Subject: Vertical take-off survey wing, with a trolley to show it on

Dear design office,

We fly survey demonstrations from fields and building sites that have no runway. We need an unmanned flying wing that takes off and lands vertically, plus a trolley to display it on at trade shows. We expect to sell ten sets a year.

It must carry 0.5 kg of payload. One flight is 2 minutes of hover and 25 minutes at 16 m/s, on no more than 80% of the battery. We standardise on 44.4 V, and hover should take no more than 2,900 W. Our survey camera looks straight down, runs on 5 V and is fixed by two M3 screws 50 mm apart.

It works outdoors and will meet a light shower. It lands on its own feet at up to 1 m/s with some sideways drift. With the aircraft settled hard on level ground, every propeller must still clear 60 mm of grass. The battery must come out without tools.

The span may not exceed 3.3 m. With the wings off, the rest has to lie in a van on a floor 2.1 m by 1.3 m. Two people lift it, so keep it under 18 kg ready to fly.

At shows it stands nose up, between 25 and 30 degrees, so that visitors see the top. The empty trolley must roll through a 2 m hall door. The aircraft is lifted off by hand and always flies from the ground.

This is a mid-priced product: cost matters, but not ahead of a safe flight. A small airframe workshop will build it. It has no room for laying up laminates, and ten a year will not pay for hard moulds.

Kind regards,
Head of flight demonstrations

The designer's answer:

**1. Loads that follow from the brief**

I allow 18.4 kg for aircraft and trolley, 11 kg of it for the aircraft. Without laminates, the pieces add up to more: about 15.5 kg with leads. I therefore size everything for 16 kg with payload, or 157 N.

- Hover: 157 N, shared unevenly because the balance point lies ahead of the middle.
- Cruise: ½ × 1.225 × 16² = 157 Pa. The two wing panels have 1.48 m², so a lift coefficient of 0.68 is enough even if the body lifts nothing.
- Touchdown: ½ × 16 × 1² = 8 J. I take 300 N up and 150 N sideways at one foot.

**2. Separate propellers for lifting and cruising**

A tail-sitter needs only one set of propellers, but its camera looks at the horizon in hover. It also stands broadside to the wind: 8 m/s on the panels alone is 39 Pa × 1.48 m² = 58 N.

Tilting rotors would save two pusher sets, about 0.6 kg. But a 406 mm propeller needs 203 mm above and below its pivot to swing, and the body is 60 mm deep. So four fixed rotors lift and two fixed pushers drive.

**3. Sixteen-inch rotors sunk in the body**

Four 406 mm discs have 0.52 m². Ideal hover power is 157^1.5 / √(2 × 1.225 × 0.52) = 1,750 W; at 60% overall that is 2,900 W, and 2% more, 2,960 W, with 48 N on each front rotor and 30 N on each rear one. Fourteen-inch rotors would need 16/14 as much, 3,400 W. Twenty-inch ones would widen the body from 1,180 to about 1,380 mm, too much for the van. Eighteen-inch ones would leave under 20 mm there.

Rotors on open booms allow a slimmer body, but leave the blades exposed among visitors. I put them in ducts of 430 mm bore, with 12 mm at the blade tips. That gap is wide, so I count on no extra thrust from the ducts. Their price is lost wing area and drag in cruise.

The rotors stand 640 mm apart across and 610 mm along. This leaves 180 mm between front and rear ducts for the wing joint.

**4. Tubes that carry motors and legs**

The duct walls are too thin to carry a motor. Two carbon tubes a side, 10 mm outside and 8 inside, run under the body 56 mm apart. Hangers hold them at the front beam, the middle and the rear beam. A rear rotor's 66 N gives 66 × 295 × 305 / 600 = 9.9 N m. Over the pair's 116 mm³ that is 85 MPa, modest for carbon. A foot dragged fore or aft gives 150 × 180 mm = 27 N m, or 233 MPa if the tubes take it all.

The 12 mm legs are 7075-T6. Each top sits 25 mm deep in a bored socket on its hanger's cap, so the socket takes the bending and the M8 stud only keeps the leg in. Side load gives 150 × 145 mm = 21.8 N m over 167 mm³ at the socket's mouth, or 130 MPa. The cross hole for the tightening bar, 100 mm above the sole, is the weakest place: 15 N m over 98 mm³, or 153 MPa. Hollow rubber feet store 4 × ½ × 250 N × 0.02 m = 10 J, enough for the 8 J as long as the rotors still carry the weight and all four feet land together.

**5. Skins without lay-up**

The body has rounded lips and a blended nose, so it is vacuum-formed in 0.8 mm ABS over cheap forms, with 3° of draft. Plywood frames inside carry the loads, and bought glass tape backs the seams.

The wing is shaped from flats and simple bends only. One sheet of 0.8 mm aircraft plywood can therefore wrap each panel from the hinge round the nose and back. Ribs and spars are slotted plywood.

**6. Wings that come off**

A 25 mm carbon tube with 1 mm wall crosses the body between the ducts and reaches 352 mm into each panel. If the panels carried all the lift in a 3 g pull-up, each root would see 3 × 78.5 N × 0.395 m = 93 N m. Over 435 mm³ that is 214 MPa. A 12 mm pin stops each panel from turning, and two M5 bolts hold it, reached through small holes in the duct walls.

**7. Motor and servo margins**

- Lift: the balance point with payload is 70 mm ahead of the middle, so a front rotor carries 157/2 × 375/610 = 48 N of its 66 N. I estimate 0.95 N m there, against 1.0 rated, too close to rely on until the torque is measured on a test stand. Full thrust needs 0.95 × 66/48 = 1.3 N m, all of the peak. The retaining ring under the lower bearing holds the bell against the thrust.
- Pushers: 30 N each at full thrust, 0.7 N m rated. Cruise drag is estimated at about 21 N in all.
- Elevons: cruise pressure over a whole elevon is 20 N at half its chord, 1.4 N m. The servo gives 1 N m rated and 2 N m peak through equal 28 mm arms. That load is harsh and brief.

**8. Balance, power and water**

The 2.6 kg battery lies in the nose. This puts the balance point an estimated 4 to 5% of the mean chord ahead of the neutral point, a thin margin.

Hover draws 2,960 / 44.4 = 67 A. Controllers limited to 40 A for lift and 20 A for pushers add up to 200 A, the fuse's rating. Pulling the plug under the nose cuts both batteries. A backup battery keeps servos and autopilot alive if the main supply fails.

Power leads run under the bays' walls and leave the belly through grommets. Rotor leads follow the tubes through eyes in their ties; pusher leads run inside the nacelles. A foam seal and drains protect the boards.

**9. A trolley that holds the aircraft nose up**

Two slotted profiles form a V on three castors, which stand on any floor without rocking. Slanted struts carry the front feet in open dishes. The tail lies on two rests, and open vees behind the rear legs stop it from sliding back: 157 × sin 27° = 71 N. The pushers pass the arms by only about 10 mm, so they must never run on the trolley: the plug under the nose stays out there.

**Making**

- Vacuum-formed: body shells, spine, fins and covers.
- Laser-cut plywood: frames, ribs and spars; wing and elevon skins are then bent hot.
- Laser-cut aluminium: motor plates, ties, gussets.
- Milled 7075: tube clamps. Turned: legs, wing studs, front dishes.
- Printed nylon: nacelles, chin, bows, cover grip, guides, saddles.
- Sawn: trolley profile and the elevons' spruce strips.
- Bought: motors, propellers, controllers, servos, battery, tubes, hinges, rubber feet, castors.

**Assembly and service**

1. Bolt the trolley together.
2. Bond tapes, floor, hard points and frames into the lower shell; close it with the upper shell; add spine and boards.
3. Screw on nacelles, chin and camera plate.
4. Hang the tubes with their lift motors, then fit legs, controllers and pusher motors.
5. Slide in the joiner, push on the finished panels and bolt them through the ducts.
6. Fit radios, battery and covers; propellers go on last.

The boards lie under the rear cover. It is flush, so opening it takes a suction lifter. Lift motors come off downward with their plates, once the propeller is off.

**Check against the brief**

- Payload 0.5 kg: met; the front rotors, which carry most, need 48 N of their 66 N.
- Flight time: missed by estimate. 99 Wh of hover and 256 Wh of cruise take all 355 Wh available, with nothing left for the transitions at 105 A. It needs less drag or a battery with more energy for its weight, then a flight test.
- 44.4 V: met. 2,900 W in hover: missed by 60 W on paper; about 0.3 kg must come off before the hover test.
- Camera: fixing and supply met, two M3 holes 50 mm apart and 5 V. Looking straight down isn't shown: the plate lies flat on the belly, but the wing cruises nose up. That angle must be worked out and the plate wedged to suit.
- Touchdown: missed on paper at the rear beam. With plain slots, the front beam's glued joints might briefly see about 7 MPa against the 5 I allow. Plywood cheeks on both faces of the beam therefore stand on each hard point and widen that joint from 558 to 1,170 mm²: 7 × 558 / 1,170 = 3.3 MPa. Blocks in the corners at the spine walls widen each joint there from 523 to 1,220 mm²: 7 × 523 / 1,220 = 3.0 MPa. The 3 mm rear beam has neither cheeks nor blocks: under the same foot load its hard-point joints of 459 mm² would see 7 × 558 / 459 = 8.5 MPa, and its wall joints of 349 mm² up to 7 × 523 / 349 = 10.5 MPa, so it needs both. Before release the joints must be drop-tested with sideways drift and with the weight held up as the rotors would, and inspected after the first drop.
- Grass: met, 70 mm against 60 under the pushers even if only the rear feet are fully squeezed.
- Shower: to be tested, once the front cover has a seal and the controllers, in plain sleeves under the belly, are sealed.
- Battery without tools: to be tested. Straps and plug need none. The front cover's thin rear edge alone would give fingers little hold against four magnets, so a printed grip stands 20 mm high just ahead of it; the pull must be tried by hand.
- Span: met, 2,959 of 3,300 mm over the fin screws.
- Van: met, 1,882 by 1,180 mm on 2,100 by 1,300, with the joiner drawn out.
- Under 18 kg: met at about 16 kg with payload, by adding up the pieces, though well over my own allowance.
- Nose up: met, 27° within 25 to 30°.
- Hall door: met, 1,780 of 2,000 mm.
- No laminated skins or hard moulds, ten a year: met; only strips of glass tape are bonded in at the seams.
- Cost: not costed; the parts list must be priced before release.
- Balance: a glide test must confirm the margin before any fast flight.

design.py (build123d, millimetres) builds the pieces and their assembly, and ends with product, the parts list, where each made piece names the folder of its shop programs. Its other words: bodies: what moves as one, the first standing still; joins: how the copies of a body hold; joints: a tree, each at 0 in the pose drawn; loops: pins that close a linkage; cables: drawn only; order: each copy with the way it comes from, and how far; show: about six seconds of the product at work; yearly: how many are made in a year; spec: the ratings, loads, sizes and flows of such a product; drives: what moves each axis; tools: tool points with their payload; balances: it walks, flies, swims or balances. Part 1 of 4:

FILE: design.py
"""VTOL flying wing with four ducted lift rotors and two pushers, standing on its display trolley."""

import functools
import math

from build123d import *


# The aircraft's own frame: x right, y forward, z up, origin amid the rotors on the seam of the shells.
# The battery in the nose balances it at y = 58, and at 70 with its payload: 4 to 5% of the mean chord ahead of the neutral point of the wing with its open ducts.
PITCH, HEIGHT = 27, 578  # nose-up attitude on the trolley, height of the origin
GLUE, SEAM = 0.15, 0.08  # bond lines: on frames, and each side of a seam between two skins
PLY = 3
TAPE, BODY_TAPE, FIN_TAPE = 0.3, 20, 10  # thickness and widths of the glass tape that laps each seam from inside
DRAFT = 3

BODY_WALL = 0.8
BODY_HALF, BODY_DEPTH, BODY_EDGE = 590, 30, 9
BODY_LEAD, BODY_SWEEP, LEAD_RUN = 536, 29.5, 90  # leading edge at the side, its sweep, length of its rounding
BODY_REAR, TAB_REAR, TAB_OUT, TAB_IN, NOTCH = -672, -782, 408, 240, -648
NOSE_Y, NOSE_HALF, NOSE_LENGTH, NOSE_RISE = 795, 124, 232, 54
ROTOR_X, ROTOR_Y = 320, 305
DUCT_R, LIP_R = 215, 28
WELLS = [(759, 104, 338), (140, 96, 190), (-79, 88, 110)]  # battery, power and autopilot bays: y, width, length
DECK_DRAINS, BELLY_DRAINS, DRAIN_D = [(84, 100), (70, -60)], [(84, 100), (70, -60), (0, 140), (0, -79)], 4  # on the right side

# Spine and nacelles: y, crest radius, height over the deck, radius of the blend
SPINE_WALL = 0.9
SPINE = [(600, 118, 31, 8), (500, 100, 33, 20), (400, 80, 38, 24), (300, 71, 46, 22), (200, 80, 54, 32), (100, 83, 54, 45), (0, 78, 48, 48),
         (-100, 72, 39, 44), (-200, 68, 30, 40), (-300, 70, 20, 40), (-400, 80, 11, 40), (-500, 100, 2.5, 40)]
NACELLE_WALL, NACELLE_EDGE = 1.5, 0.5
NACELLE = [(-772, 27, 74, 66), (-737, 28, 66, 68), (-702, 28, 50, 66), (-667, 28, 32, 60), (-632, 28, 15, 50), (-597, 28, 4, 40)]
NACELLE_SCREWS, NACELLE_LEADS = [(16, -757), (16, -700)], (14, -730)  # screws from under the deck, and the way of the motor's leads
BLEND_SINK = 1.5  # the blends run out under the deck, so that their edges keep some thickness

# Covers
COVER_WALL, COVER_GAP = 1.2, 0.4
FRONT_COVER = [(982, 0), (957, 16), (895, 35), (800, 43), (690, 40), (578, 34)]  # y, height of the crest
CHIN = [(962, 0), (940, 18), (880, 38), (805, 44), (732, 41), (680, 30), (638, 0)]
CHIN_WALL, CHIN_SEAT, CHIN_SCREWS = 1.5, 3, [(40, 732), (40, 908)]
COVER_AXIS = 88  # both are turned about a line this far behind their rim
COVER_GRIP, GRIP_Y = (24, 30, 56), 605  # width and length of its foot, height of its top over the deck
REAR_COVER = [(46, 319, 52), (78, 170, 700), (48, -191, 10)]  # corners of its right half, and their radii
SEAL, SEAL_SQUEEZED = (5, 1.5), 1  # width and thickness of the foam under its rim

# Wing panel, in its own frame: x from the root outward, z = 0 on the chord
WING_WALL, ELEVON_WALL, SKIN_END = 0.8, 0.6, 0.4
WING_ROOT, INCIDENCE, PANEL = 590.2, 1.5, 869
ROOT_LEAD, TIP_LEAD = 408, -226
ROOT_HINGE, TIP_HINGE, ELEVON_CHORD = -532, -697, 146
ROOT_THICK, TIP_THICK, HINGE_THICK = 56, 38, 25
FOIL_SLOPES, FOIL_RADII = (7, 1.5, -1.3), (10.8, 160, 2500)  # from the nose back: three flats, and the radius that leads into each
SHROUD = 2  # the skins end this far ahead of the hinge line
ELEVON_NOSE, ELEVON_TAIL, ELEVON_GAP, TRAILING_STRIP = 10.6, 1.5, 3, 12
FIN = [(-226, -20), (-226, 16), (-572, 270), (-882, 270), (-722, -20)]
FIN_THICK, FIN_EDGE, FIN_CORNER, FIN_WALL = 18, 7, 14, 0.5

BOWS = [(38, 258), (53, 29), (38, -165)]  # the rear cover's right-hand magnets; the middle bow straddles the radios
BOW_FOOT, BOW_DEPTH = 14, 11
BOW_SEAT, MID_BOW_SEAT = (22, 2 * PLY), (18, PLY)  # width and thickness
COVER_MAGNETS = [(75, 645), (79, 830)]
MAGNET_D, MAGNET_H = 10, 3

# Frames of the body
FRAME = BODY_DEPTH - BODY_WALL - GLUE  # half the height of a frame
FRONT_BEAM, MID_BEAM, REAR_BEAM, WALL_X, BODY_RIB_X = 557, 15, -600, 62, 578.5
FLOOR = (-140, 536)
FLOOR_TOP = PLY - FRAME
HARD_POINT, MID_HARD_POINT = (54, 22, 6), 45  # the middle ones are longer, to bear on both mid beams
HARD_POINT_FORK = 15  # those over the legs reach this much further at each end, along both faces of their beam
LEG_CHEEK, WALL_BLOCK = 20, 15  # height of the cheeks and length of the blocks that widen the front beam's glued joints
JOINER_D, SLEEVE_BORE, SLEEVE_D, JOINER_REACH = 25, 25.2, 26.4, 352
JOINER_BUFFER = 6  # foam at each end takes up the errors of length
NACELLE_SEAT = (50, -690)  # its width and its front end

# Frames of a panel
RIBS = [1.5, 120, 240, 356, 484, 612, 740, PANEL - 1.5]
SERVO_BAY, RIB_TENON = 3, 8  # the rib inboard of the servo; the height of a rib's tenon in the rear spar
FRONT_SPAR, MAIN_SPAR = (275, -290), (-45, -400)  # y at root and tip
REAR_SPAR, ELEVON_SPAR = 17, 10.5  # ahead of and behind the hinge line
HINGES, HINGE_BLOCK, HINGE_HOLE = [60, 310, 570, 820], (24, 16, 9), 4.7  # along the hinge line
SERVO_AT, ROD_LENGTH, HORN = 425, 95, 28
ELEVON_RIBS = [140, 280, SERVO_AT + PLY, 540, 660, 780]
ELEVON_RANGE = 20
SERVO_HATCH, SERVO_OPENING = (-54, 16, -32, 52), (-45, 7, -21, 41)  # x and y from the servo's shaft
HATCH_PILOT = 1.6
STUD_D, PIN_D, PIN_Y, PLUG_D, PLUG_Y, WALL_HOLE = 12, 12, -450, 10, -380, 13
STUD_FLANGE, STUD_CHAMFER = (20, 2), 0.8
FIN_SCREWS = [-335, -620]
ACCESS_D, GUIDE_LENGTH = 10, 37  # the hole in each duct's outboard wall, and the tube from there to a wing bolt

# Drives
LIFT_PROP, LIFT_PITCH, LIFT_CHORD = 406, 140, 40  # 16 x 5.5 inch
PUSHER_PROP, PUSHER_PITCH, PUSHER_CHORD = 406, 254, 42
HUB_H = 12
MOTOR_D, MOTOR_PCD, SHAFT_D = 42, 25, 6  # base: four M3 on a 25 mm circle
LIFT_STACK, PUSHER_STACK, MOTOR_ENDS = 22, 15, 15  # heights of the stators, and what base and bell add
# A ring to DIN 471 under the lower bearing holds the bell in its stator against the thrust
LOWER_BEARING, RETAINER, RETAINER_GROOVE, SHAFT_TAIL = 2, (8.2, 5.7, 0.7), 0.8, 0.4  # over the base; outside, inside, thickness; width; over the base
PUSHER_Z = 77
FIREWALL_SCREWS = [(17, -23), (24, -38)]  # from the pusher's axis
LIFT_ANGLES, PUSHER_ANGLES = [92, 60, 90, 25], [-37, 40]

# Rails and legs
RAIL_D, RAIL_GAP, RAIL_Z, RAIL_OVERHANG, RAIL_TIE, TIE_THICK = 10, 56, -40, 13, 135, 4
CLAMP_LENGTH, CLAMP_CORNER, CLAMP_SLIT = 74, 3, 0.4  # the slit shuts before a clamp can yield
HANGER, MID_HANGER, MOTOR_CLAMP = (26, 10), (14, 10), (8, 8)  # width, height from the rail's centre; the wide hangers carry the legs
PINCH_X, MOUNT_X, PLATE_X = 18, 9, 10  # screws that draw a clamp shut, hold it to the belly, hold a plate to it
PINCH_Y, PUSHER_PLATE_X = 7, 19  # over a leg, four screws draw the hanger shut, and a plate's screws stand clear of the socket
COUNTERBORE = (8, 4.4)  # for M4
MOTOR_CLAMP_Y = 28
PLATE, THIN_PLATE = 3, 2
# The feet are hollow springs: 20 mm of stroke takes a touchdown at 1 m/s, and still leaves the pushers 70 mm over the ground
LEG_D, LEG_LENGTH, FOOT_D, FOOT_SOLE = 12, 134, 30, 36
LEG_STUD, LEG_RELIEF, LEG_BORE, LEG_CHAMFER = (8, 9), (6.3, 2), (8, 55), 0.6  # diameters and lengths
# A leg's top sits in a bored socket (H7), which takes its bending; the stud only keeps it in
LEG_SOCKET_D, LEG_SOCKET_DEPTH, LEG_SOCKET_ROOT, LEG_SOCKET_LEAD_IN = 18, 25, 1, 0.5
LEG_SPIGOT, LEG_PLAY = LEG_SOCKET_DEPTH + 1, 0.06  # the length that is turned to fit
TOMMY_HOLE = ((LEG_D / 2 + 1, 0, -70), (-1, 0, 0), 3, LEG_D + 4)  # for the bar that tightens a leg
CONTROLLER, CONTROLLER_Y = (28, 54, 11), 60
GROMMETS, GROMMET_D = [(190, 44), (190, -44), (250, REAR_BEAM - 23)], 20  # on the right side
LEAD_EYE = (17, 9)  # holds a motor's leads at a rail tie
PHASE_SLOT = 14  # the motor's leads leave its base this far from the axis

# Equipment
BATTERY, BATTERY_Y = (94, 200, 66), 820
TRAY_Z, TRAY_ENDS, TRAY_TABS, STRAP_Y = -24, (584, 925), [640, 730, 820, 900], 45
CHIN_LEADS_Y, CHIN_LEADS = 676, (14, 42)  # grommets from the battery bay into the chin: for power, and for signals
COUPLING, COUPLING_X, COUPLING_POLES, COUPLING_LUGS = (34, 20, 16), -21, 14, 32  # the battery's socket stands over the left power grommet
POWER_BOARD, POWER_Y = (70, 160), 140
AUTOPILOT, AUTOPILOT_Y = (60, 96), -79
BOARD, BOARD_EDGE, POST_H, DAMPER_H = 1.6, 4, 6, 8
# All sockets of both boards open upward, under the bays' mouths
OUTLET_X, OUTLETS, OUTLET_PINS = 17, {"front": 4, "rear": -16, "pusher": -36}, 7.2  # XT60 sockets on the power board
INLET_X, INLETS, SUPPLY_SOCKET = 18, [70, 56, 42], (-8, -75)  # its three terminals for each pole, and its socket for the autopilot
SOCKET_X, SERVO_SOCKET_X = 24, 21  # the two rows along the autopilot's sides
SIDE_SOCKETS = {"nose": 34, "second nose": 24, "servo": 12, "front": 0, "rear": -10, "pusher": -20, "radio": -31}
POWER_SOCKET, BACKUP_SOCKET, GNSS_SOCKET = (SUPPLY_SOCKET[0], 41), (10, 41), (0, -35)
FUSE, FUSE_Y = (22, 52, 30), 621
ARMING_D, ARMING_SEAT, SAFETY_D, SAFETY_SEAT = 24, (851, 39.7, 5), 12, (902, 32, 15)  # on the chin: y, depth under the belly, forward tilt
PAYLOAD_Y, PAYLOAD_SCREW, CAMERA_LEAD = 470, (42, 48), 42
PITOT_D, PITOT_ENDS, PITOT_DROP, PITOT_SCREW_Y = 6, (920, 1055), 13, 931
AIRSPEED, AIRSPEED_AT = (18, 24, 10), (42, 612)
RADIO_LENGTH, RADIO_AT, BACKUP = 50, (31, 10), (30, 54, 14)
GNSS, GNSS_Y, GNSS_GROMMET_Y = (44, 14), -280, -236  # under the spine, away from the magnets and the main leads

# Trolley
PROFILE, SLOT, SLOT_LIP, PROFILE_VOID = 25, 6, 2, 3.8  # 25 mm slotted profile for M5 nuts, with hollow corners
# The V lies so far forward and so far under the tail that the pushers pass its arms by 10 mm
FRAME_TOP, ARM_ANGLE, ARM_START, ARM_LENGTH = 155, 25, (12, -980), 2050
EDGE_BREAK = 0.3  # on the open ends of the arms
GUSSET, WHEEL_D, WHEEL_WIDTH, CASTOR_TRAIL = 4, 90, 26, 25
BRACKET, BRACKET_ALONG = 20, (14, 60)
BRACKET_SCREW_Y, REAR_CASTOR_Y = ARM_START[1] + 32, ARM_START[1] + 60
REST_ALONG, REST = 440, (60, 40)
CUP_D, CUP_BORE, CUP_DEPTH, CUP_FLOOR, CUP_WEB, CUP_LEAD_IN = 50, 40, 5, 10, 4, 3  # open dishes under the front feet
SADDLE, SADDLE_RISE = (32, 24), 24  # open vees behind the rear legs keep the tail from sliding off its rests
SHOE_SEAT, SHOE_FLANGE, STRUT_THREAD = 24, 16, 14
LIFT_OFF = 340

UP, DOWN = (Align.CENTER, Align.CENTER, Align.MIN), (Align.CENTER, Align.CENTER, Align.MAX)


def tan(degrees):
    return math.tan(math.radians(degrees))


def between(root, tip, x):
    """A size of the wing panel at x from its root."""
    return root + (tip - root) * x / PANEL


def both_sides(points):
    """A closed outline from its right half."""
    return points + [(-x, y) for x, y in reversed(points) if x]


def left(place, own):
    """The place of a right-hand piece's twin; own names the piece's axis across which it is symmetric."""
    plane = Plane(place)
    origin, x, z = (Vector(-v.X, v.Y, v.Z) for v in (plane.origin, plane.x_dir, plane.z_dir))
    return Plane(origin, -x if own == "x" else x, -z if own == "z" else z).location


def pair(places, own="y"):
    """Right-hand places, then their left-hand twins."""
    places = places if isinstance(places, list) else [places]
    return places + [left(place, own) for place in places]


def facing(at, way):
    return Plane(at, z_dir=way).location


def corners(x, y):
    return [(sx * x, sy * y) for sy in (1, -1) for sx in (1, -1)]


def rounded_box(limits, radius):
    """A rounded rectangle from x0 to x1 and y0 to y1."""
    x0, x1, y0, y1 = limits
    with BuildSketch(mode=Mode.PRIVATE) as plan:
        with Locations(((x0 + x1) / 2, (y0 + y1) / 2)):
            RectangleRounded(x1 - x0, y1 - y0, radius)
    return plan.sketch


def keep_box(x=(-2000, 2000), y=(-2000, 2000), z=(0, 300)):
    """Trims the part in work to a box, as a formed sheet is trimmed."""
    add(Solid.make_box(x[1] - x[0], y[1] - y[0], z[1] - z[0], Plane((x[0], y[0], z[0]))), mode=Mode.INTERSECT)


def bore(at, way, d, depth):
    """Drills the part in work."""
    add(Solid.make_cylinder(d / 2, depth, Plane(at, z_dir=way)), mode=Mode.SUBTRACT)


def ring(outside, inside, start, end):
    """A tube, washer or sleeve along z."""
    with BuildPart() as part:
        with BuildSketch(Plane.XY.offset(start)):
            Circle(outside / 2)
            if inside:
                Circle(inside / 2, mode=Mode.SUBTRACT)
        extrude(amount=end - start)
    return part.part


# ---------------------------------------------------------------- Places

AIR = Location((0, 0, HEIGHT), (PITCH, 0, 0))
FLIP = Rot(0, 180, 0)
WING = Rot(INCIDENCE, 0, 0) * Pos(WING_ROOT, 0, 0)
LEFT_WING = left(WING, "x")
HINGE_SWEEP = math.degrees(math.atan((ROOT_HINGE - TIP_HINGE) / PANEL))
HINGE = Pos(0, ROOT_HINGE, 0) * Rot(0, 0, -HINGE_SWEEP)  # x along the hinge line
HINGE_LENGTH = math.hypot(PANEL, ROOT_HINGE - TIP_HINGE)
ACROSS, ALONG = Plane.XZ.location, Plane.YZ.location  # a flat piece stood up across or along the aircraft
DECK = Pos(0, 0, BODY_DEPTH + GLUE)
STATIONS = [FRONT_BEAM, 0, REAR_BEAM]  # of the rail hangers
ROTORS = corners(ROTOR_X, ROTOR_Y)
MOTOR_SCREWS = corners(MOTOR_PCD / 2 / math.sqrt(2), MOTOR_PCD / 2 / math.sqrt(2))
POWER_POSTS = [(x, POWER_Y + y) for x, y in corners(POWER_BOARD[0] / 2 - BOARD_EDGE, POWER_BOARD[1] / 2 - BOARD_EDGE)]
AUTOPILOT_POSTS = [(x, AUTOPILOT_Y + y) for x, y in corners(AUTOPILOT[0] / 2 - BOARD_EDGE, AUTOPILOT[1] / 2 - BOARD_EDGE)]
DECK_MAGNETS = both_sides(COVER_MAGNETS) + [(side * x, y) for x, y in BOWS for side in (1, -1)]
PAYLOAD_SCREWS = [(x, PAYLOAD_Y + y) for x, y in corners(*PAYLOAD_SCREW)]
CHIN_GROMMETS = both_sides([(x, CHIN_LEADS_Y) for x in CHIN_LEADS])
COUPLING_SCREWS = [(COUPLING_X, CHIN_LEADS_Y + side * COUPLING_LUGS / 2) for side in (1, -1)]
NACELLE_FEET = [(x + dx, y) for x in (ROTOR_X, -ROTOR_X) for dx, y in both_sides(NACELLE_SCREWS)]
PUSHER_WAYS = both_sides([(ROTOR_X + NACELLE_LEADS[0], NACELLE_LEADS[1])])
BELLY_GROMMETS = both_sides(GROMMETS) + CHIN_GROMMETS + PUSHER_WAYS
ARMING, SAFETY = (Pos(0, y, depth) * Rot(-tilt, 0, 0) * FLIP for y, depth, tilt in (ARMING_SEAT, SAFETY_SEAT))  # in the chin; z points in
REST_AT = (ARM_START[0] + REST_ALONG * math.sin(math.radians(ARM_ANGLE)), ARM_START[1] + REST_ALONG * math.cos(math.radians(ARM_ANGLE)))


def on_chord(y):
    """A point of the wing's chord as the body's y and z."""
    return y * math.cos(math.radians(INCIDENCE)), y * math.sin(math.radians(INCIDENCE))


# ---------------------------------------------------------------- Outer forms


@functools.cache
def body_form(wall=0.0, skirt=0.0, wells=False):
    """One half of the body as a solid, made smaller by wall and carried on below the seam by skirt."""
    top, grow = BODY_DEPTH - wall, skirt * tan(DRAFT) - wall
    apex = BODY_LEAD + BODY_HALF * tan(BODY_SWEEP)
    with BuildPart() as form:
        with BuildSketch(Plane.XY.offset(-skirt)) as plan:
            Polygon(*both_sides([(0, NOTCH), (TAB_IN, TAB_REAR), (TAB_OUT, TAB_REAR), (BODY_HALF, BODY_REAR), (BODY_HALF, apex + 50)]), align=None)
            fillet([v for v in plan.vertices() if v.Y < 0 and abs(v.X) < BODY_HALF - 1], 50)
            fillet([v for v in plan.vertices() if v.Y < 0 and abs(v.X) > BODY_HALF - 1], 16)
            if grow:
                offset(amount=grow, kind=Kind.INTERSECTION)
        extrude(amount=top + skirt + 5, taper=DRAFT)
        # The deck and its elliptic leading edge, cut on the right half and mirrored
        split(bisect_by=Plane.YZ)
        ahead = Vector(tan(BODY_SWEEP), 1, 0).normalized()
        with BuildSketch(Plane((0, apex, 0), x_dir=ahead, z_dir=ahead.cross(Vector(0, 0, 1)))):
            with BuildLine():
                nose = EllipticalCenterArc((-LEAD_RUN, 0), LEAD_RUN - wall, top, 0, arc_size=90)
                Polyline(nose @ 1, (-2000, top), (-2000, -20), (-wall, -20), nose @ 0)
            make_face()
        extrude(amount=1500, both=True, mode=Mode.INTERSECT)
        walls = [face for face in form.faces() if abs(face.normal_at().Z - math.sin(math.radians(DRAFT))) < 0.001]
        tops = [face for face in form.faces() if face not in walls and face.normal_at().Z > 0.1]
        fillet([edge for face in walls for edge in face.edges() if any(edge in top_face.edges() for top_face in tops)], BODY_EDGE - wall)
        mirror(about=Plane.YZ)
        # Nose pod
        for z in (-skirt or 0, top * 0.3, top * 0.6, top * 0.85, top):
            share = math.sqrt(1 - (z / (NOSE_RISE - wall)) ** 2)
            with BuildSketch(Plane.XY.offset(z)):
                with Locations((0, NOSE_Y)):
                    Ellipse((NOSE_LENGTH - wall) * share, (NOSE_HALF - wall) * share, rotation=-90)
        loft()
        # Ducts with rounded lips
        with BuildPart(mode=Mode.PRIVATE) as duct:
            with BuildSketch(Plane.XZ) as lip:
                Polygon((0, -skirt), (DUCT_R - grow, -skirt), (DUCT_R + wall + top * tan(DRAFT), top), (DUCT_R + 2 * LIP_R, top),
                        (DUCT_R + 2 * LIP_R, top + 5), (0, top + 5), align=None)
                fillet(min(lip.vertices(), key=lambda v: abs(v.X - DUCT_R) + abs(v.Y - top)), LIP_R - wall)
            revolve(axis=Axis.Z)
        with GridLocations(2 * ROTOR_X, 2 * ROTOR_Y, 2, 2):
            add(duct.part, mode=Mode.SUBTRACT)
        # Openings of the bays, with walls drawn down to the seam
        for y, width, length in WELLS if wells else ():
            with BuildSketch(Plane.XY.offset(-skirt)):
                with Locations((0, y)):
                    RectangleRounded(width - 2 * grow, length - 2 * grow, 16 - grow)
            extrude(amount=top + skirt + 1, taper=-DRAFT, mode=Mode.SUBTRACT)
            rim = min(form.faces().filter_by(Plane.XY).sort_by(Axis.Z)[-1].inner_wires(), key=lambda w: (w.center() - Vector(0, y, top)).length)
            fillet(rim.edges(), 4 - wall)
    return form.part


def ridge_line(crest, height, blend, wall):
    """A crest and its two blends, sunk by wall, and their right-hand end."""
    centre = Vector(0, height - crest)
    foot = Vector(math.sqrt((crest + blend) ** 2 - (blend - BLEND_SINK - centre.Y) ** 2), blend - BLEND_SINK)
    turn, end = centre + (foot - centre).normalized() * (crest - wall), Vector(foot.X, -BLEND_SINK - wall)
    return [Edge.make_three_point_arc((-turn.X, turn.Y), (0, height - wall), turn),
            *[Edge.make_tangent_arc((side * end.X, end.Y), (-side, 0), (side * turn.X, turn.Y)) for side in (1, -1)]], end


def ridge(rows, wall=0.0, inner=None):
    """A rounded ridge along y that blends into the deck at z = 0, sunk by wall: solid, or a skin that reaches in to inner."""
    with BuildPart() as form:
        for y, *sizes in rows:
            outside, end = ridge_line(*sizes, wall)
            inside, low = ridge_line(*sizes, inner) if inner else ([Edge.make_line((-end.X, -8), (end.X, -8))], Vector(end.X, -8))
            with BuildSketch(Plane.XZ.offset(-y)):
                make_face(outside + inside + [Edge.make_line((side * end.X, end.Y), (side * end.X, low.Y)) for side in (1, -1)])
        loft()
    return form.part


def bubble(crest, wall=0.0):
    """A cover's dome, turned about a line that lies behind its rim at z = 0."""
    closed = crest[-1][1] == 0
    with BuildPart() as form:
        with BuildSketch(Plane.YZ):
            with BuildLine():
                line = Spline(*crest, mode=Mode.PRIVATE)
                points = [line @ (k / 12) + (line % (k / 12)).rotate(Axis.Z, 90) * wall for k in range(13)]
                first, last = points[0] - (line % 0) * 14, points[-1] + (line % 1) * (50 if closed else 12)
                Spline(first, *points, last)
                Polyline(last, (last.X, -COVER_AXIS), (first.X, -COVER_AXIS), first)
            make_face()
        revolve(axis=Axis((0, 0, -COVER_AXIS), (0, 1, 0)), revolution_arc=140)
    return form.part.rotate(Axis((0, 0, -COVER_AXIS), (0, 1, 0)), -70)


@functools.cache
def wing_flats():
    """The six flat faces of a panel's skin, from the upper shroud round the nose to the lower one."""
    def flat(root, tip, slope):
        return Plane(root, z_dir=(Vector(tip) - Vector(root)).cross(Vector(0, 1, -tan(slope))))

    nose, middle, rear = FOIL_SLOPES
    lead = Vector(PANEL, TIP_LEAD - ROOT_LEAD, 0)
    axis = Vector(0, ROOT_LEAD, 0) + lead.normalized().cross(Vector(0, 0, 1)) * FOIL_RADII[0]
    hinge = [(0, ROOT_HINGE, HINGE_THICK / 2), (PANEL, TIP_HINGE, HINGE_THICK / 2)]
    crest = [(x, y - (thick / 2 - z) / tan(rear), thick / 2) for (x, y, z), thick in zip(hinge, (ROOT_THICK, TIP_THICK))]
    upper = [flat(*hinge, rear), flat(*crest, middle), flat(axis, axis + lead, nose).offset(FOIL_RADII[0])]
    return upper + [Plane((f.origin.X, f.origin.Y, -f.origin.Z), z_dir=(f.z_dir.X, f.z_dir.Y, -f.z_dir.Z)) for f in upper[::-1]]


WING_BENDS = [*FOIL_RADII[:0:-1], *FOIL_RADII]


@functools.cache
def foil(x, wall=0.0):
    """The edges of the wing's section at x, sunk by wall: from a little behind the hinge round the nose and back, then across."""
    flats, bends = [flat.offset(-wall) for flat in wing_flats()], []
    for before, after, radius in zip(flats, flats[1:], WING_BENDS):
        crease, half = before.intersect(after).position, math.radians(before.z_dir.get_angle(after.z_dir)) / 2
        run, setback = before.z_dir.cross(after.z_dir).normalized(), (radius - wall) * math.tan(half)
        points = [crease - run.cross(before.z_dir) * setback, crease, crease + run.cross(after.z_dir) * setback]
        bends.append(Edge.make_bezier(*[p + run * ((x - p.X) / run.X) for p in points], weights=[1, math.cos(half), 1]))  # a round bend, cut aslant
    top = flats[0].intersect(Axis((x, between(ROOT_HINGE, TIP_HINGE, x) - 20, 0), (0, 0, 1)))
    ends = [top, *[bend @ t for bend in bends for t in (0, 1)], Vector(x, top.Y, -top.Z)]
    lines = [Edge.make_line(a, b) for a, b in zip(ends[::2], ends[1::2])]
    return [edge for both in zip(lines, bends) for edge in both] + [lines[-1], Edge.make_line(ends[-1], top)]


def wing_half(x, y, wall=0.0):
    """Half the wing's thickness at a point of its plan, behind the nose's rounding."""
    line, low, high = next(edge for edge in foil(x, wall) if (edge @ 1).Y >= y), 0, 1
    for _ in range(16):
        middle = (low + high) / 2
        low, high = (middle, high) if (line @ middle).Y < y else (low, middle)
    return (line @ low).Z


def lead_half(x, y):
    """Half the height that a frame may have at a point of the body's plan."""
    run = LEAD_RUN - (BODY_DEPTH - FRAME)
    ahead = LEAD_RUN - (BODY_LEAD + (BODY_HALF - x) * tan(BODY_SWEEP) - y) * math.cos(math.radians(BODY_SWEEP))
    return FRAME * math.sqrt(1 - (max(ahead, 0) / run) ** 2)


def wing_form(wall=0.0, past=0.0):
    """The right panel's fixed part as a solid, run on past root and tip."""
    return Solid.make_loft([Wire(foil(x, wall)) for x in (SKIN_END - past, PANEL - SKIN_END + past)], ruled=True)


ELEVON_DEPTH = ELEVON_CHORD * PANEL / HINGE_LENGTH  # square to the hinge line
ELEVON_LEAN = math.degrees(math.asin(ELEVON_NOSE / math.hypot(ELEVON_DEPTH, ELEVON_TAIL)) - math.atan(ELEVON_TAIL / ELEVON_DEPTH))


def elevon_half(behind, wall=ELEVON_WALL + GLUE):
    """Half the elevon's thickness at a distance behind the hinge line, less wall."""
    return (ELEVON_NOSE - wall) / math.cos(math.radians(ELEVON_LEAN)) - behind * tan(ELEVON_LEAN)


def elevon_section(wall, depth=ELEVON_DEPTH):
    """The elevon's section about its hinge, made smaller by wall."""
    nose, tail = Vector(0, ELEVON_NOSE - wall).rotate(Axis.Z, ELEVON_LEAN), elevon_half(depth, wall)
    with BuildSketch(mode=Mode.PRIVATE) as section:
        with BuildLine():
            ThreePointArc((nose.X, -nose.Y), (ELEVON_NOSE - wall, 0), nose)
            Polyline(nose, (-depth, tail), (-depth, -tail), (nose.X, -nose.Y))
        make_face()
    return section.sketch


def fin_plan(inset=0.0):
    with BuildSketch(mode=Mode.PRIVATE) as plan:
        Polygon(*FIN, align=None)
        fillet(plan.vertices(), FIN_CORNER)
        if inset:
            offset(amount=-inset)
    return plan.sketch


def fin_form(wall=0.0, skirt=0.0):
    """One half of a fin, lying flat."""
    with BuildPart() as form:
        with BuildSketch(Plane.XY.offset(-skirt)):
            add(fin_plan(wall - skirt * tan(DRAFT)))
        extrude(amount=FIN_THICK / 2 - wall + skirt, taper=DRAFT)
        fillet(form.faces().sort_by(Axis.Z)[-1].edges(), FIN_EDGE - wall)
    return form.part


def rear_cover_plan(grow=0.0):
    """The rear cover's outline on the deck, made larger by grow."""
    with BuildSketch(mode=Mode.PRIVATE) as plan:
        Polygon(*both_sides([(x, y) for x, y, _ in REAR_COVER[::-1]]), align=None)
        for x, y, radius in REAR_COVER:
            fillet(plan.vertices().filter_by(lambda v: math.dist((abs(v.X), v.Y), (x, y)) < 0.01), radius)
        if grow:
            offset(amount=grow)
    return plan.sketch


def rear_cover_form(wall=0.0, skirt=0.0):
    """The rear cover as a solid: flush with the spine, with sides that reach down to the deck."""
    with BuildPart() as form:
        with BuildSketch(Plane.XY.offset(-skirt)):
            add(rear_cover_plan(skirt * tan(DRAFT) - wall))
        extrude(amount=70, taper=DRAFT)
        add(ridge(SPINE, wall), mode=Mode.INTERSECT)
    return form.part


# ---------------------------------------------------------------- Skins of the body


def shell_holes(upper):
    """What is drilled in a shell, lying with its outside up: start, direction, diameter, depth."""
    side, holes = (1 if upper else -1), []
    through_wall = [(0, SLEEVE_D + 0.6), (side * ROTOR_Y, WALL_HOLE)] + ([] if upper else [(PLUG_Y, WALL_HOLE), (PIN_Y, WALL_HOLE)])
    for way in (1, -1):
        for along, d in through_wall:
            y, z = on_chord(along)
            holes.append(((way * (BODY_HALF + 1), y, side * z), (-way, 0, 0), d, 8))
        y, z = on_chord(side * ROTOR_Y)
        holes.append(((way * (ROTOR_X + DUCT_R - 1), y, side * z), (way, 0, 0), ACCESS_D, 10))
    if upper:
        flat = [(x, y, MAGNET_D + 0.5) for x, y in DECK_MAGNETS] + [(0, GNSS_GROMMET_Y, GROMMET_D)]
        flat += [(x, y, 3.4) for x, y in NACELLE_FEET] + [(x, y, 12) for x, y in PUSHER_WAYS] + [(x, y, DRAIN_D) for x, y in both_sides(DECK_DRAINS)]
    else:
        flat = [(x + dx, y, 4.5) for x in (ROTOR_X, -ROTOR_X) for y in STATIONS for dx in (MOUNT_X, -MOUNT_X)]
        flat += [(x, y, GROMMET_D) for x, y in BELLY_GROMMETS] + [(x, y, 4.5) for x, y in PAYLOAD_SCREWS] + [(0, PAYLOAD_Y + CAMERA_LEAD, 8)]
        flat += [(x, y, 3.4) for x, y in both_sides(CHIN_SCREWS)] + [(x, y, DRAIN_D) for x, y in both_sides(BELLY_DRAINS)]
        flat += [(x, y, 8) for x, y in NACELLE_FEET]  # for the key that drives the nacelles' screws; they drain the tail too
    return holes + [((x, y, BODY_DEPTH + 1), (0, 0, -1), d, 6) for x, y, d in flat]


def shell(upper):
    with BuildPart() as part:
        add(body_form(0, 0, upper))
        add(body_form(BODY_WALL, 8, upper), mode=Mode.SUBTRACT)
        keep_box(z=(SEAM, 100))
        add([Solid.make_cylinder(d / 2, depth, Plane(at, z_dir=way)) for at, way, d, depth in shell_holes(upper)], mode=Mode.SUBTRACT)
    return part.part


def make_upper_shell():
    return shell(True)


def make_lower_shell():
    return shell(False)


@functools.cache
def body_tapes():
    """Bonded into the lower shell first, they stand proud of the seam as lips that guide and take the upper one: round the rim, and round each duct."""
    with BuildPart() as part:
        add(body_form(BODY_WALL + GLUE))
        keep_box(z=(0, BODY_TAPE / 2))
        add(body_form(BODY_WALL + GLUE + TAPE, 8), mode=Mode.SUBTRACT)
        mirror(about=Plane.XY)
        for upper, turn in ((True, Location()), (False, FLIP)):
            add([turn * Solid.make_cylinder(d / 2, depth, Plane(at, z_dir=way)) for at, way, d, depth in shell_holes(upper) if not way[2]], mode=Mode.SUBTRACT)
    return part.solids()


def rim_tape(end):
    """The joiner parts the rim's tape into a front and a rear length."""
    return max(body_tapes(), key=lambda tape: end * tape.center().Y)


def make_duct_tape():
    with BuildPart() as part:
        with Locations((-ROTOR_X, -ROTOR_Y)):
            add(min(body_tapes(), key=lambda tape: (tape.center() - Vector(ROTOR_X, ROTOR_Y)).length))
    return part.part


def make_spine():  # a piece of its own, bonded to the deck
    with BuildPart() as part:
        add(ridge(SPINE, 0, SPINE_WALL))
        keep_box(y=(SPINE[-1][0] + 6, SPINE[0][0] - 6))
        extrude(rear_cover_plan(COVER_GAP), 80, dir=(0, 0, 1), mode=Mode.SUBTRACT)
    return part.part


def make_front_cover():
    with BuildPart() as part:
        add(bubble(FRONT_COVER))
        add(bubble(FRONT_COVER, COVER_WALL), mode=Mode.SUBTRACT)
        keep_box(y=(FRONT_COVER[-1][0], 2000))
    return part.part


def make_cover_grip():
    """Bonded on the front cover near its rear edge, to pull it off its magnets by; it stands in line with the wind."""
    width, length, top = COVER_GRIP
    with BuildPart() as part:
        add(bubble(FRONT_COVER, -GLUE - 2))
        keep_box((-width / 2, width / 2), (GRIP_Y - length / 2, GRIP_Y + length / 2))
        with BuildSketch(Plane.YZ):
            with Locations((GRIP_Y, 0)):
                RectangleRounded(length - 4, 2 * top, 5)
        extrude(amount=1.5, both=True)
        add(bubble(FRONT_COVER, -GLUE), mode=Mode.SUBTRACT)
    return part.part


def make_cover_frame():
    """Bonded into the front cover's rim; it holds four magnets."""
    y, _, length = WELLS[0]
    rear, front = SPINE[0][0] + 4, y + length / 2 + 40
    inside = section(bubble(FRONT_COVER, COVER_WALL + GLUE), Plane.XY.offset(PLY), mode=Mode.PRIVATE)
    with BuildPart() as part:
        with BuildSketch():
            add(Pos(0, 0, -PLY) * inside)
            add(rounded_box((-200, 200, rear, front), 1), mode=Mode.INTERSECT)
            add(rounded_box((-66, 66, rear + 14, BATTERY_Y + 50), 12), mode=Mode.SUBTRACT)
            add(rounded_box((-BATTERY[0] / 2 - 5, BATTERY[0] / 2 + 5, BATTERY_Y, BATTERY_Y + BATTERY[1] / 2 + 6), 8), mode=Mode.SUBTRACT)
            add(rounded_box((-76, 76, COVER_MAGNETS[0][1] + 22, COVER_MAGNETS[1][1] - 22), 10), mode=Mode.SUBTRACT)
            with Locations(both_sides(COVER_MAGNETS)):
                Circle(MAGNET_D / 2 + 0.1, mode=Mode.SUBTRACT)
        extrude(amount=PLY)
    return part.part


def make_cover_key():
    """Under the cover's frame; it drops into the rear corners of the battery bay."""
    y, width, length = WELLS[0]
    with BuildPart() as part:
        with BuildSketch():
            add(rounded_box((-width / 2 - 0.6, width / 2 + 0.6, y - length / 2 - 0.6, y), 16.6))
            add(rounded_box((-width, width, SPINE[0][0] - 4, SPINE[0][0] + 18), 1), mode=Mode.INTERSECT)
        extrude(amount=-2 * PLY)
    return part.part


def make_rear_cover():
    with BuildPart() as part:
        add(rear_cover_form())
        add(rear_cover_form(COVER_WALL, 7), mode=Mode.SUBTRACT)
        keep_box(z=(SEAL_SQUEEZED - GLUE, 100))
    return part.part


def make_cover_seal():
    """The magnets press the rear cover's rim into it, so that rain stays out of the boards' bays."""
    with BuildPart() as part:
        with BuildSketch():
            add(rear_cover_plan((SEAL[0] - COVER_WALL) / 2))
            add(rear_cover_plan(-(SEAL[0] + COVER_WALL) / 2), mode=Mode.SUBTRACT)
        extrude(amount=SEAL[1])
    return part.part


def cover_bow(x, y):
    """Bonded into the rear cover; it stands on the deck with a magnet in each foot. The two lie opposite ways up, so that the compass feels little of them."""
    inside = ridge(SPINE, COVER_WALL + GLUE)
    with BuildPart() as part:
        with Locations((0, y)):
            Box(2 * x + BOW_FOOT, BOW_FOOT, 70, align=UP)
        add(inside, mode=Mode.INTERSECT)
        with BuildPart(mode=Mode.SUBTRACT):
            with Locations((0, y)):
                Box(2 * x - BOW_FOOT, 2 * BOW_FOOT, 70, align=UP)
            add(Pos(0, 0, -BOW_DEPTH) * inside, mode=Mode.INTERSECT)
        for side in (1, -1):
            bore((side * x, y, 0), (0, 0, 1), MAGNET_D + 0.2, MAGNET_H)
    return part.part


def make_front_bow():
    return cover_bow(*BOWS[0])


def make_mid_bow():
    return cover_bow(*BOWS[1])


def make_rear_bow():
    return cover_bow(*BOWS[2])


def make_chin():
    """Screwed under the nose, ahead of all propellers. It carries the arming socket, the safety switch and the pitot tube, and comes off with them."""
    seats = ((ARMING, ARMING_D, ARMING_D + 12), (SAFETY, SAFETY_D, SAFETY_D + 6))
    with BuildPart() as part:
        add(bubble(CHIN))
        add(bubble(CHIN, CHIN_WALL), mode=Mode.SUBTRACT)
        with BuildPart(mode=Mode.PRIVATE) as bosses:
            with Locations(both_sides(CHIN_SCREWS)):
                Cylinder(4, 50, align=UP)
            with Locations((0, PITOT_ENDS[0] + 2, PITOT_DROP - PITOT_D / 2 - 7)):
                Box(12, 40, 40, align=(Align.CENTER, Align.MIN, Align.MIN))
            add([seat * ring(flat + 6, 0, -4, CHIN_SEAT) for seat, _, flat in seats])
            add(bubble(CHIN, CHIN_WALL / 2), mode=Mode.INTERSECT)
        add(bosses.part)
        keep_box()
        for seat, d, flat in seats:
            add([seat * ring(flat, 0, -6, 0), seat * ring(d + 0.5, 0, 0, CHIN_SEAT + 1)], mode=Mode.SUBTRACT)
        for x, y in both_sides(CHIN_SCREWS):
            bore((x, y, 0), (0, 0, 1), 4, 7)
        bore((0, PITOT_ENDS[0], PITOT_DROP), (0, 1, 0), PITOT_D + 0.3, 50)
        bore((0, PITOT_SCREW_Y, 0), (0, 0, 1), 4, PITOT_DROP)
        bore((0, CHIN[3][0], 30), (0, 0, 1), DRAIN_D, 20)
    return part.part


def make_nacelle():  # a piece of its own, bedded on the deck and screwed through it
    rear, axis = NACELLE[0][0], PUSHER_Z - BODY_DEPTH - GLUE
    with BuildPart() as part:
        add(ridge(NACELLE, NACELLE_WALL / 2))
        keep_box(y=(rear - 1, rear + 6), z=(-1, 100))
        add(ridge(NACELLE, 0, NACELLE_WALL))
        for x, y in both_sides(NACELLE_SCREWS):
            add(Pos(x, y) * ring(9, 0, 0, 100) & ridge(NACELLE, NACELLE_WALL / 2))
            bore((x, y, 0), (0, 0, 1), 4, 7)
        footprint = Pos(0, 0, -NACELLE_EDGE) * section(ridge(NACELLE), Plane.XY.offset(NACELLE_EDGE), mode=Mode.PRIVATE)
        extrude(footprint, 100, dir=(0, 0, 1), mode=Mode.INTERSECT)
        bore((0, rear, axis), (0, 1, 0), MOTOR_PCD + 9, 7)
        for x, z in both_sides(FIREWALL_SCREWS):
            bore((x, rear, axis + z), (0, 1, 0), 4, 7)
    return part.part


def make_firewall():
    top = NACELLE[0][1] - 3
    with BuildPart() as part:
        with BuildSketch() as plan:
            Circle(top)
            Polygon((top, 0), (-top, 0), (-top - 6, -44), (top + 6, -44), align=None)
            fillet(plan.vertices().group_by(Axis.Y)[0], 4)
            Circle(5, mode=Mode.SUBTRACT)
            with Locations((0, -PHASE_SLOT)):
                SlotOverall(11, 4, mode=Mode.SUBTRACT)
            with Locations(MOTOR_SCREWS + both_sides(FIREWALL_SCREWS)):
                Circle(1.7, mode=Mode.SUBTRACT)
        extrude(amount=PLATE)
    return part.part


# ---------------------------------------------------------------- Frames of the body


def notches(places, width, depth, top):
    """Slots in the sketch in work, from its top or its bottom edge to the height given as depth."""
    with Locations([(x, depth) for x in places]):
        Rectangle(width, 60, align=(Align.CENTER, Align.MIN if top else Align.MAX), mode=Mode.SUBTRACT)


def windows(spans, height):
    """Lightening holes and cable ways in the sketch in work."""
    for start, end in spans:
        with Locations(((start + end) / 2, 0)):
            RectangleRounded(abs(end - start), height, min(10, height / 2 - 0.5), mode=Mode.SUBTRACT)


def round_holes(places, d):
    """Lightening holes for a frame that carries shear, in the sketch in work."""
    with Locations([(x, 0) for x in places]):
        Circle(d / 2, mode=Mode.SUBTRACT)


def end_beam(outline, holes, thick):
    """It carries the body on the legs; its slots for the walls lie on the side that is squeezed."""
    with BuildPart() as part:
        with BuildSketch():
            Polygon(*both_sides([(x, -z) for x, z in outline] + outline[::-1]), align=None)
            notches((WALL_X, -WALL_X), PLY + 0.2, 0, top=True)
            round_holes([side * x for x in holes for side in (1, -1)], 32)
            with Locations((0, -6)):
                RectangleRounded(100, 20, 8, mode=Mode.SUBTRACT)
            notches((ROTOR_X, -ROTOR_X), HARD_POINT[0] + 0.4, HARD_POINT[2] - FRAME, top=False)
            notches((ROTOR_X, -ROTOR_X), 2 * MOUNT_X + 15, -18, top=False)
        extrude(amount=thick / 2, both=True)
    return part.part


TENON = 10  # half the height of a beam's tenon
TENONED = [(BODY_RIB_X - PLY / 2, FRAME), (BODY_RIB_X - PLY / 2, TENON), (BODY_RIB_X + PLY / 2, TENON)]


def make_front_beam():
    return end_beam([(x, lead_half(x, FRONT_BEAM + PLY)) for x in (370, 410, 450, 490, 520)], [115, 165, 215, 265, 380, 425], 2 * PLY)


def make_rear_beam():
    return end_beam(TENONED, [105, 155, 235, 385, 435, 485, 535], PLY)


def make_mid_beam():
    spans = [(85, 185), (200, 280), (360, 450), (465, 555)]
    with BuildPart() as part:
        with BuildSketch():
            Rectangle(2 * BODY_RIB_X - PLY, 2 * FRAME)
            notches((WALL_X, -WALL_X), PLY + 0.2, 0, top=False)
            windows(spans + [(-b, -a) for a, b in spans], 38)
            notches([0], 2 * WALL_X, FLOOR_TOP, top=False)
            notches([0], 102, -16, top=False)  # the leads pass under the sleeve
            notches((ROTOR_X, -ROTOR_X), HARD_POINT[0] + 0.4, HARD_POINT[2] - FRAME, top=False)
        extrude(amount=PLY / 2, both=True)
    return part.part


def make_spine_wall():
    rear, front = REAR_BEAM - 30, TRAY_ENDS[1] + 5
    with BuildPart() as part:
        with BuildSketch():
            Polygon((rear, -FRAME), (front, -FRAME), (front, FRAME), (rear, FRAME), align=None)
            notches([FRONT_BEAM], 2 * PLY + 0.2, 0, top=False)
            notches([REAR_BEAM], PLY + 0.2, 0, top=False)
            notches([0], 2 * MID_BEAM + PLY + 0.2, 0, top=True)
            Circle(SLEEVE_D / 2 + 0.1, mode=Mode.SUBTRACT)
            windows([(-575, -440), (-425, -295), (-280, -165), (-150, -35), (35, 75), (88, 165)], 42)
            round_holes(range(200, 520, 50), 32)
            round_holes((685, 775, 860), 24)
            with Locations([(y, TRAY_Z + PLY / 2) for y in TRAY_TABS]):
                Rectangle(20.2, PLY + 0.2, mode=Mode.SUBTRACT)
        extrude(amount=PLY / 2, both=True)
    return part.part


def make_body_rib():
    nose = [(y, lead_half(BODY_RIB_X + PLY / 2, y)) for y in (435, 465, 490, 512, 528)]
    with BuildPart() as part:
        with BuildSketch():
            Polygon((-660, -FRAME), *[(y, -z) for y, z in nose], *nose[::-1], (-660, FRAME), align=None)
            for y, d in [(0, SLEEVE_D + 0.2), (ROTOR_Y, 5.5), (-ROTOR_Y, 5.5), (PLUG_Y, PLUG_D + 0.2), (PIN_Y, PIN_D + 0.2)]:
                with Locations(on_chord(y)):
                    Circle(d / 2, mode=Mode.SUBTRACT)
            with Locations((REAR_BEAM, 0)):
                Rectangle(PLY + 0.2, 2 * TENON + 0.2, mode=Mode.SUBTRACT)
            windows([(-580, -480), (-265, -160), (-145, -45), (45, 145), (160, 265), (345, 440)], 40)
        extrude(amount=PLY / 2, both=True)
    return part.part


def make_tail_rib():
    start, end, step = REAR_BEAM - PLY / 2, TAB_REAR + 13, REAR_BEAM - HARD_POINT[1] / 2 - 0.2
    with BuildPart() as part:
        with BuildSketch():
            Polygon((end, -FRAME), (step, -FRAME), (step, HARD_POINT[2] - FRAME), (start, HARD_POINT[2] - FRAME), (start, FRAME),
                    (NACELLE_SEAT[1] + 0.2, FRAME), (NACELLE_SEAT[1] + 0.2, FRAME - PLY), (end, FRAME - PLY), align=None)
            windows([(end + 15, -700), (-685, -630)], 32)
        extrude(amount=PLY / 2, both=True)
    return part.part


def make_nacelle_seat():
    """Let into the tail rib, under the deck; the nacelle's screws go up through it."""
    with BuildPart() as part:
        with BuildSketch():
            add(rounded_box((-NACELLE_SEAT[0] / 2, NACELLE_SEAT[0] / 2, TAB_REAR + 15, NACELLE_SEAT[1]), 5))
            with Locations(both_sides(NACELLE_SCREWS)):
                Circle(1.7, mode=Mode.SUBTRACT)
            with Locations(both_sides([NACELLE_LEADS])):
                Circle(6, mode=Mode.SUBTRACT)
        extrude(amount=-PLY)
    return part.part


def make_rest_rib():
    """Backs the belly where it lies on a rest of the trolley."""
    start, end = REAR_BEAM - PLY / 2, TAB_REAR + 40
    with BuildPart() as part:
        with BuildSketch():
            Polygon((end, -FRAME), (start, -FRAME), (start, FRAME), (end, FRAME), align=None)
            windows([(end + 15, start - 15)], 38)
        extrude(amount=PLY / 2, both=True)
    return part.part


def hard_point(length, beam=0):
    """Let into a beam from below; given the beam's thickness, its ends are forked round it."""
    with BuildPart() as part:
        with BuildSketch():
            RectangleRounded(HARD_POINT[0] + (2 * HARD_POINT_FORK if beam else 0), length, 3)
            if beam:
                with GridLocations(HARD_POINT[0] + HARD_POINT_FORK, 0, 2, 1):
                    Rectangle(HARD_POINT_FORK, beam + 0.2, mode=Mode.SUBTRACT)
            with GridLocations(2 * MOUNT_X, 0, 2, 1):
                Circle(2.75, mode=Mode.SUBTRACT)
        extrude(amount=HARD_POINT[2])
    return part.part


def make_hard_point():
    return hard_point(HARD_POINT[1], 2 * PLY)


def make_mid_hard_point():
    return hard_point(MID_HARD_POINT)


def make_rear_hard_point():
    return hard_point(HARD_POINT[1], PLY)

def make_leg_cheek():
    """One on each face of the front beam; it stands on the hard point, clear of the tee nuts, and widens their joint."""
    with BuildPart() as part:
        with BuildSketch():
            Rectangle(HARD_POINT[0] + 2 * HARD_POINT_FORK, LEG_CHEEK, align=(Align.CENTER, Align.MIN))
            notches([0], 2 * MOUNT_X + 15, 5, top=False)
        extrude(amount=PLY, both=True)
    return part.part


def make_wall_block():
    """Fills a corner between the front beam and the outside of a spine wall."""
    with BuildPart() as part:
        with BuildSketch():
            Rectangle(WALL_BLOCK, 2 * FRAME)
        extrude(amount=PLY, both=True)
    return part.part


def make_magnet_seat():
    with BuildPart() as part:
        with BuildSketch():
            RectangleRounded(18, 56, 5)
            Circle(MAGNET_D / 2 + 0.1, mode=Mode.SUBTRACT)
        extrude(amount=-PLY)
    return part.part


def bow_seat(x, width, thick):
    """Under the deck, from one spine wall to the other: it leads the pull of a bow's two magnets into them."""
    with BuildPart() as part:
        with BuildSketch():
            Rectangle(2 * (WALL_X - GLUE) - PLY, width)
            with GridLocations(2 * x, 0, 2, 1):
                Circle(MAGNET_D / 2 + 0.1, mode=Mode.SUBTRACT)
        extrude(amount=-thick)
    return part.part


def make_bow_seat():
    return bow_seat(BOWS[0][0], *BOW_SEAT)


def make_mid_bow_seat():
    return bow_seat(BOWS[1][0], *MID_BOW_SEAT)


def make_keel_floor():
    with BuildPart() as part:
        with BuildSketch():
            with Locations((0, sum(FLOOR) / 2)):
                Rectangle(2 * WALL_X - PLY, FLOOR[1] - FLOOR[0])
            with Locations((0, PAYLOAD_Y + CAMERA_LEAD)):
                Circle(4, mode=Mode.SUBTRACT)
            with Locations(PAYLOAD_SCREWS):
                Circle(2.75, mode=Mode.SUBTRACT)
            with Locations(POWER_POSTS + AUTOPILOT_POSTS):
                Circle(2.6, mode=Mode.SUBTRACT)
            for y, width, length in [(POWER_Y, 100, 128), (PAYLOAD_Y - 3, 100, 62), (272, 100, 84), (364, 100, 84), (AUTOPILOT_Y, 100, 64), (15, 100, 72)]:
                with Locations((0, y)):
                    RectangleRounded(width, length, 12, mode=Mode.SUBTRACT)
        extrude(amount=PLY)
    return part.part


def make_battery_tray():
    with BuildPart() as part:
        with BuildSketch():
            add(rounded_box((PLY / 2 - WALL_X, WALL_X - PLY / 2, *TRAY_ENDS), 1))
            with Locations([(0, y) for y in TRAY_TABS]):
                Rectangle(2 * WALL_X + PLY, 20)
            with Locations((0, BATTERY_Y)):
                with GridLocations(BATTERY[0] + 1.5, 2 * STRAP_Y, 2, 2):
                    RectangleRounded(4, 22, 1, mode=Mode.SUBTRACT)
                RectangleRounded(60, 50, 10, mode=Mode.SUBTRACT)
            for places, d in ((CHIN_GROMMETS, 12), (both_sides(CHIN_SCREWS), 9), (COUPLING_SCREWS, 5.5)):
                with Locations(places):
                    Circle(d / 2, mode=Mode.SUBTRACT)
        extrude(amount=PLY)
    return part.part


def make_bolt_guide():
    """Leads a wing bolt from the duct to its seat, so that it can't drop into the body."""
    with BuildPart() as part:
        Cylinder(10, 1.5, align=UP)
        Cylinder(ACCESS_D / 2 + 1.2, GUIDE_LENGTH, align=UP)
        bore((0, 0, 0), (0, 0, 1), ACCESS_D + 0.4, GUIDE_LENGTH)
    return part.part


def make_board_post():
    with BuildPart() as part:
        Cone(6, 4, POST_H, align=UP)
        Cylinder(2.5, PLY - 0.5, align=DOWN)
        chamfer(part.edges().sort_by(Axis.Z)[0], 0.4)
        bore((0, 0, POST_H), (0, 0, -1), 4, 7)
    return part.part


# ---------------------------------------------------------------- Wing panel


def servo_seat():
    """In the panel: the servo's shaft, tilted to the lower skin, and how far that skin lies under it."""
    front, rear = ((HINGE * Pos(SERVO_AT, ROD_LENGTH + y, 0)).position for y in (SERVO_HATCH[3], SERVO_HATCH[2]))
    shaft = (HINGE * Pos(SERVO_AT, ROD_LENGTH, 0)).position
    tilt = math.degrees(math.atan((wing_half(front.X, front.Y) - wing_half(rear.X, rear.Y)) / (SERVO_HATCH[3] - SERVO_HATCH[2])))
    return HINGE * Pos(SERVO_AT, ROD_LENGTH, 0) * Rot(-tilt, 0, 0), round(wing_half(shaft.X, shaft.Y), 2)


SERVO, SERVO_SKIN = servo_seat()
HATCH_SCREWS = [(x, y) for x in (SERVO_HATCH[0] + 5, SERVO_HATCH[1] - 5) for y in (SERVO_HATCH[2] + 5, SERVO_HATCH[3] - 5)]


def hatch_cutouts():
    """In the plan of the right panel: the servo's opening and the centres of its screw holes."""
    flat = HINGE * Pos(SERVO_AT, ROD_LENGTH, 0)
    return flat * rounded_box(SERVO_OPENING, 4), [(SERVO * Pos(x, y, -SERVO_SKIN)).position for x, y in HATCH_SCREWS]


def wing_skin(mirrored, wall=WING_WALL):
    """One sheet from shroud to shroud, with its face grain along the span."""
    with BuildPart() as part:
        add(wing_form())
        add(wing_form(wall, 5), mode=Mode.SUBTRACT)
        split(bisect_by=Plane(HINGE * Pos(0, SHROUD, 0) * Rot(-90, 0, 0)))
        opening, screws = hatch_cutouts()
        extrude(opening, 40, dir=(0, 0, -1), mode=Mode.SUBTRACT)
        for at in screws:
            bore((at.X, at.Y, 0), (0, 0, -1), 3, 40)
        if mirrored:
            mirror(about=Plane.YZ, mode=Mode.REPLACE)
    return part.part


def make_right_wing_skin():
    return wing_skin(False)


def make_left_wing_skin():
    return wing_skin(True)


def spar_slot(ends):
    """The width of the slots in which a swept spar and a rib cross."""
    slope = (ends[0] - ends[1]) / PANEL
    return PLY * (math.hypot(1, slope) + slope) + 0.2


SERVO_LEAD = [(SERVO * Pos(x, 22, 0)).position for x in (-110, -42)]  # the last run of the servo's lead


def wing_rib(number):
    x = RIBS[number]
    wall, out = WING_WALL + GLUE, x + PLY / 2
    rear = between(ROOT_HINGE, TIP_HINGE, x - PLY / 2) + (REAR_SPAR + PLY / 2) * HINGE_LENGTH / PANEL
    holes = [(0, SLEEVE_D + 0.2)] * (x < JOINER_REACH + JOINER_BUFFER) + [(PIN_Y, PIN_D + 0.2)] * (number < 2)
    holes += [(ROTOR_Y, STUD_D + 0.2), (-ROTOR_Y, STUD_D + 0.2), (PLUG_Y, PLUG_D + 0.2)] * (number == 0)
    holes += [(round(PLUG_Y + (SERVO_LEAD[0].Y - PLUG_Y) * min(x / SERVO_LEAD[0].X, 1.04)), 14)] * (0 < number <= SERVO_BAY)
    holes += [(y, 5.5) for y in FIN_SCREWS] * (number == len(RIBS) - 1)
    spars = [between(*ends, x) for ends in (FRONT_SPAR, MAIN_SPAR)]
    solid = sorted([(y, d / 2 + 14) for y, d in holes] + [(y, 14) for y in spars] + [(rear, 25), (between(ROOT_LEAD, TIP_LEAD, out), 30)])
    with BuildPart() as part:
        with BuildSketch():
            make_face([Plane.YZ.offset(out).to_local_coords(edge) for edge in foil(out, wall)])
            split(bisect_by=Plane.YZ.offset(rear))
            with Locations((rear, 0)):
                Rectangle(2 * PLY + 1, RIB_TENON)
            for y, ends in zip(spars, (FRONT_SPAR, MAIN_SPAR)):
                notches([y], spar_slot(ends), 0, top=False)
            for y, d in holes:
                with Locations((y, 0)):
                    Circle(d / 2, mode=Mode.SUBTRACT)
            for (a, keep_a), (b, keep_b) in zip(solid, solid[1:]):
                room = b - keep_b - a - keep_a
                count = math.ceil(room / 130) if room > 40 else 0
                for k in range(count):
                    start, end = a + keep_a + k * (room + 10) / count, a + keep_a + (k + 1) * (room + 10) / count - 10
                    windows([(start, end)], 2 * round(min(wing_half(out, y, wall) for y in (start, end)) - 5.5))
        extrude(amount=PLY / 2, both=True)
    return part.part


def make_root_rib():
    return wing_rib(0)


def make_second_rib():
    return wing_rib(1)


def make_third_rib():
    return wing_rib(2)


def make_fourth_rib():
    return wing_rib(3)


def make_fifth_rib():
    return wing_rib(4)


def make_sixth_rib():
    return wing_rib(5)


def make_seventh_rib():
    return wing_rib(6)


def make_tip_rib():
    return wing_rib(7)


def spar_place(ends):
    """In the panel: x along the spar, y up."""
    return Pos(0, ends[0], 0) * Rot(0, 0, -math.degrees(math.atan((ends[0] - ends[1]) / PANEL))) * ACROSS


REAR_SPAR_AT = HINGE * Pos(0, REAR_SPAR, 0) * ACROSS
ELEVON_SPAR_AT = HINGE * Pos(0, -ELEVON_SPAR, 0) * ACROSS


def spar_outline(place, start, end):
    """The outline of a spar that fills the height between the skins."""
    edge = []
    for k in range(7):
        along = start + (end - start) * k / 6
        faces = [(place * Pos(along, 0, z)).position for z in (PLY / 2, -PLY / 2)]
        edge.append((along, min(wing_half(p.X, p.Y, WING_WALL + GLUE) for p in faces)))
    return [(x, -z) for x, z in edge] + edge[::-1]


def slotted_spar(ends):
    slant = math.hypot(1, (ends[0] - ends[1]) / PANEL)
    outline = spar_outline(spar_place(ends), 1, PANEL * slant - 1)
    with BuildPart() as part:
        with BuildSketch():
            Polygon(*outline, align=None)
            notches([x * slant for x in RIBS], spar_slot(ends), 0, top=True)  # on the side that lift squeezes
            for a, b in zip(RIBS, RIBS[1:]):
                windows([(a * slant + 30, b * slant - 30)], 10)
        extrude(amount=PLY / 2, both=True)
    return part.part


def make_front_spar():
    return slotted_spar(FRONT_SPAR)


def make_main_spar():
    return slotted_spar(MAIN_SPAR)


def on_hinge_line(x, ahead=0.0):
    """How far along the hinge line a point lies that is x from the root and ahead of that line."""
    return x * HINGE_LENGTH / PANEL - ahead * tan(HINGE_SWEEP)


def make_hinge_block():
    """Bonded behind a spar, it holds the whole of a hinge's barbed shank."""
    with BuildPart() as part:
        with BuildSketch():
            Rectangle(*HINGE_BLOCK[:2])
            Circle(HINGE_HOLE / 2, mode=Mode.SUBTRACT)
        extrude(amount=HINGE_BLOCK[2] / 2, both=True)
    return part.part


def make_rear_spar():
    with BuildPart() as part:
        with BuildSketch():
            Polygon(*spar_outline(REAR_SPAR_AT, -2, HINGE_LENGTH - 5), align=None)
            with Locations([(on_hinge_line(x, REAR_SPAR), 0) for x in RIBS]):
                Rectangle(spar_slot((ROOT_HINGE, TIP_HINGE)), RIB_TENON + 0.2, mode=Mode.SUBTRACT)
            with Locations([(x, 0) for x in HINGES]):
                Circle(HINGE_HOLE / 2, mode=Mode.SUBTRACT)
        extrude(amount=PLY / 2, both=True)
    return part.part


STUD_REACH = WING_ROOT - BODY_RIB_X - PLY / 2 + PLY  # from the flange to the body's rib


def make_wing_stud():
    with BuildPart() as part:
        Cylinder(STUD_FLANGE[0] / 2, STUD_FLANGE[1], align=DOWN)
        Cylinder(STUD_D / 2, STUD_REACH, align=UP)
        chamfer(part.edges().sort_by(Axis.Z)[-1], STUD_CHAMFER)
        Cylinder(2.5, 40, mode=Mode.SUBTRACT)
    return part.part
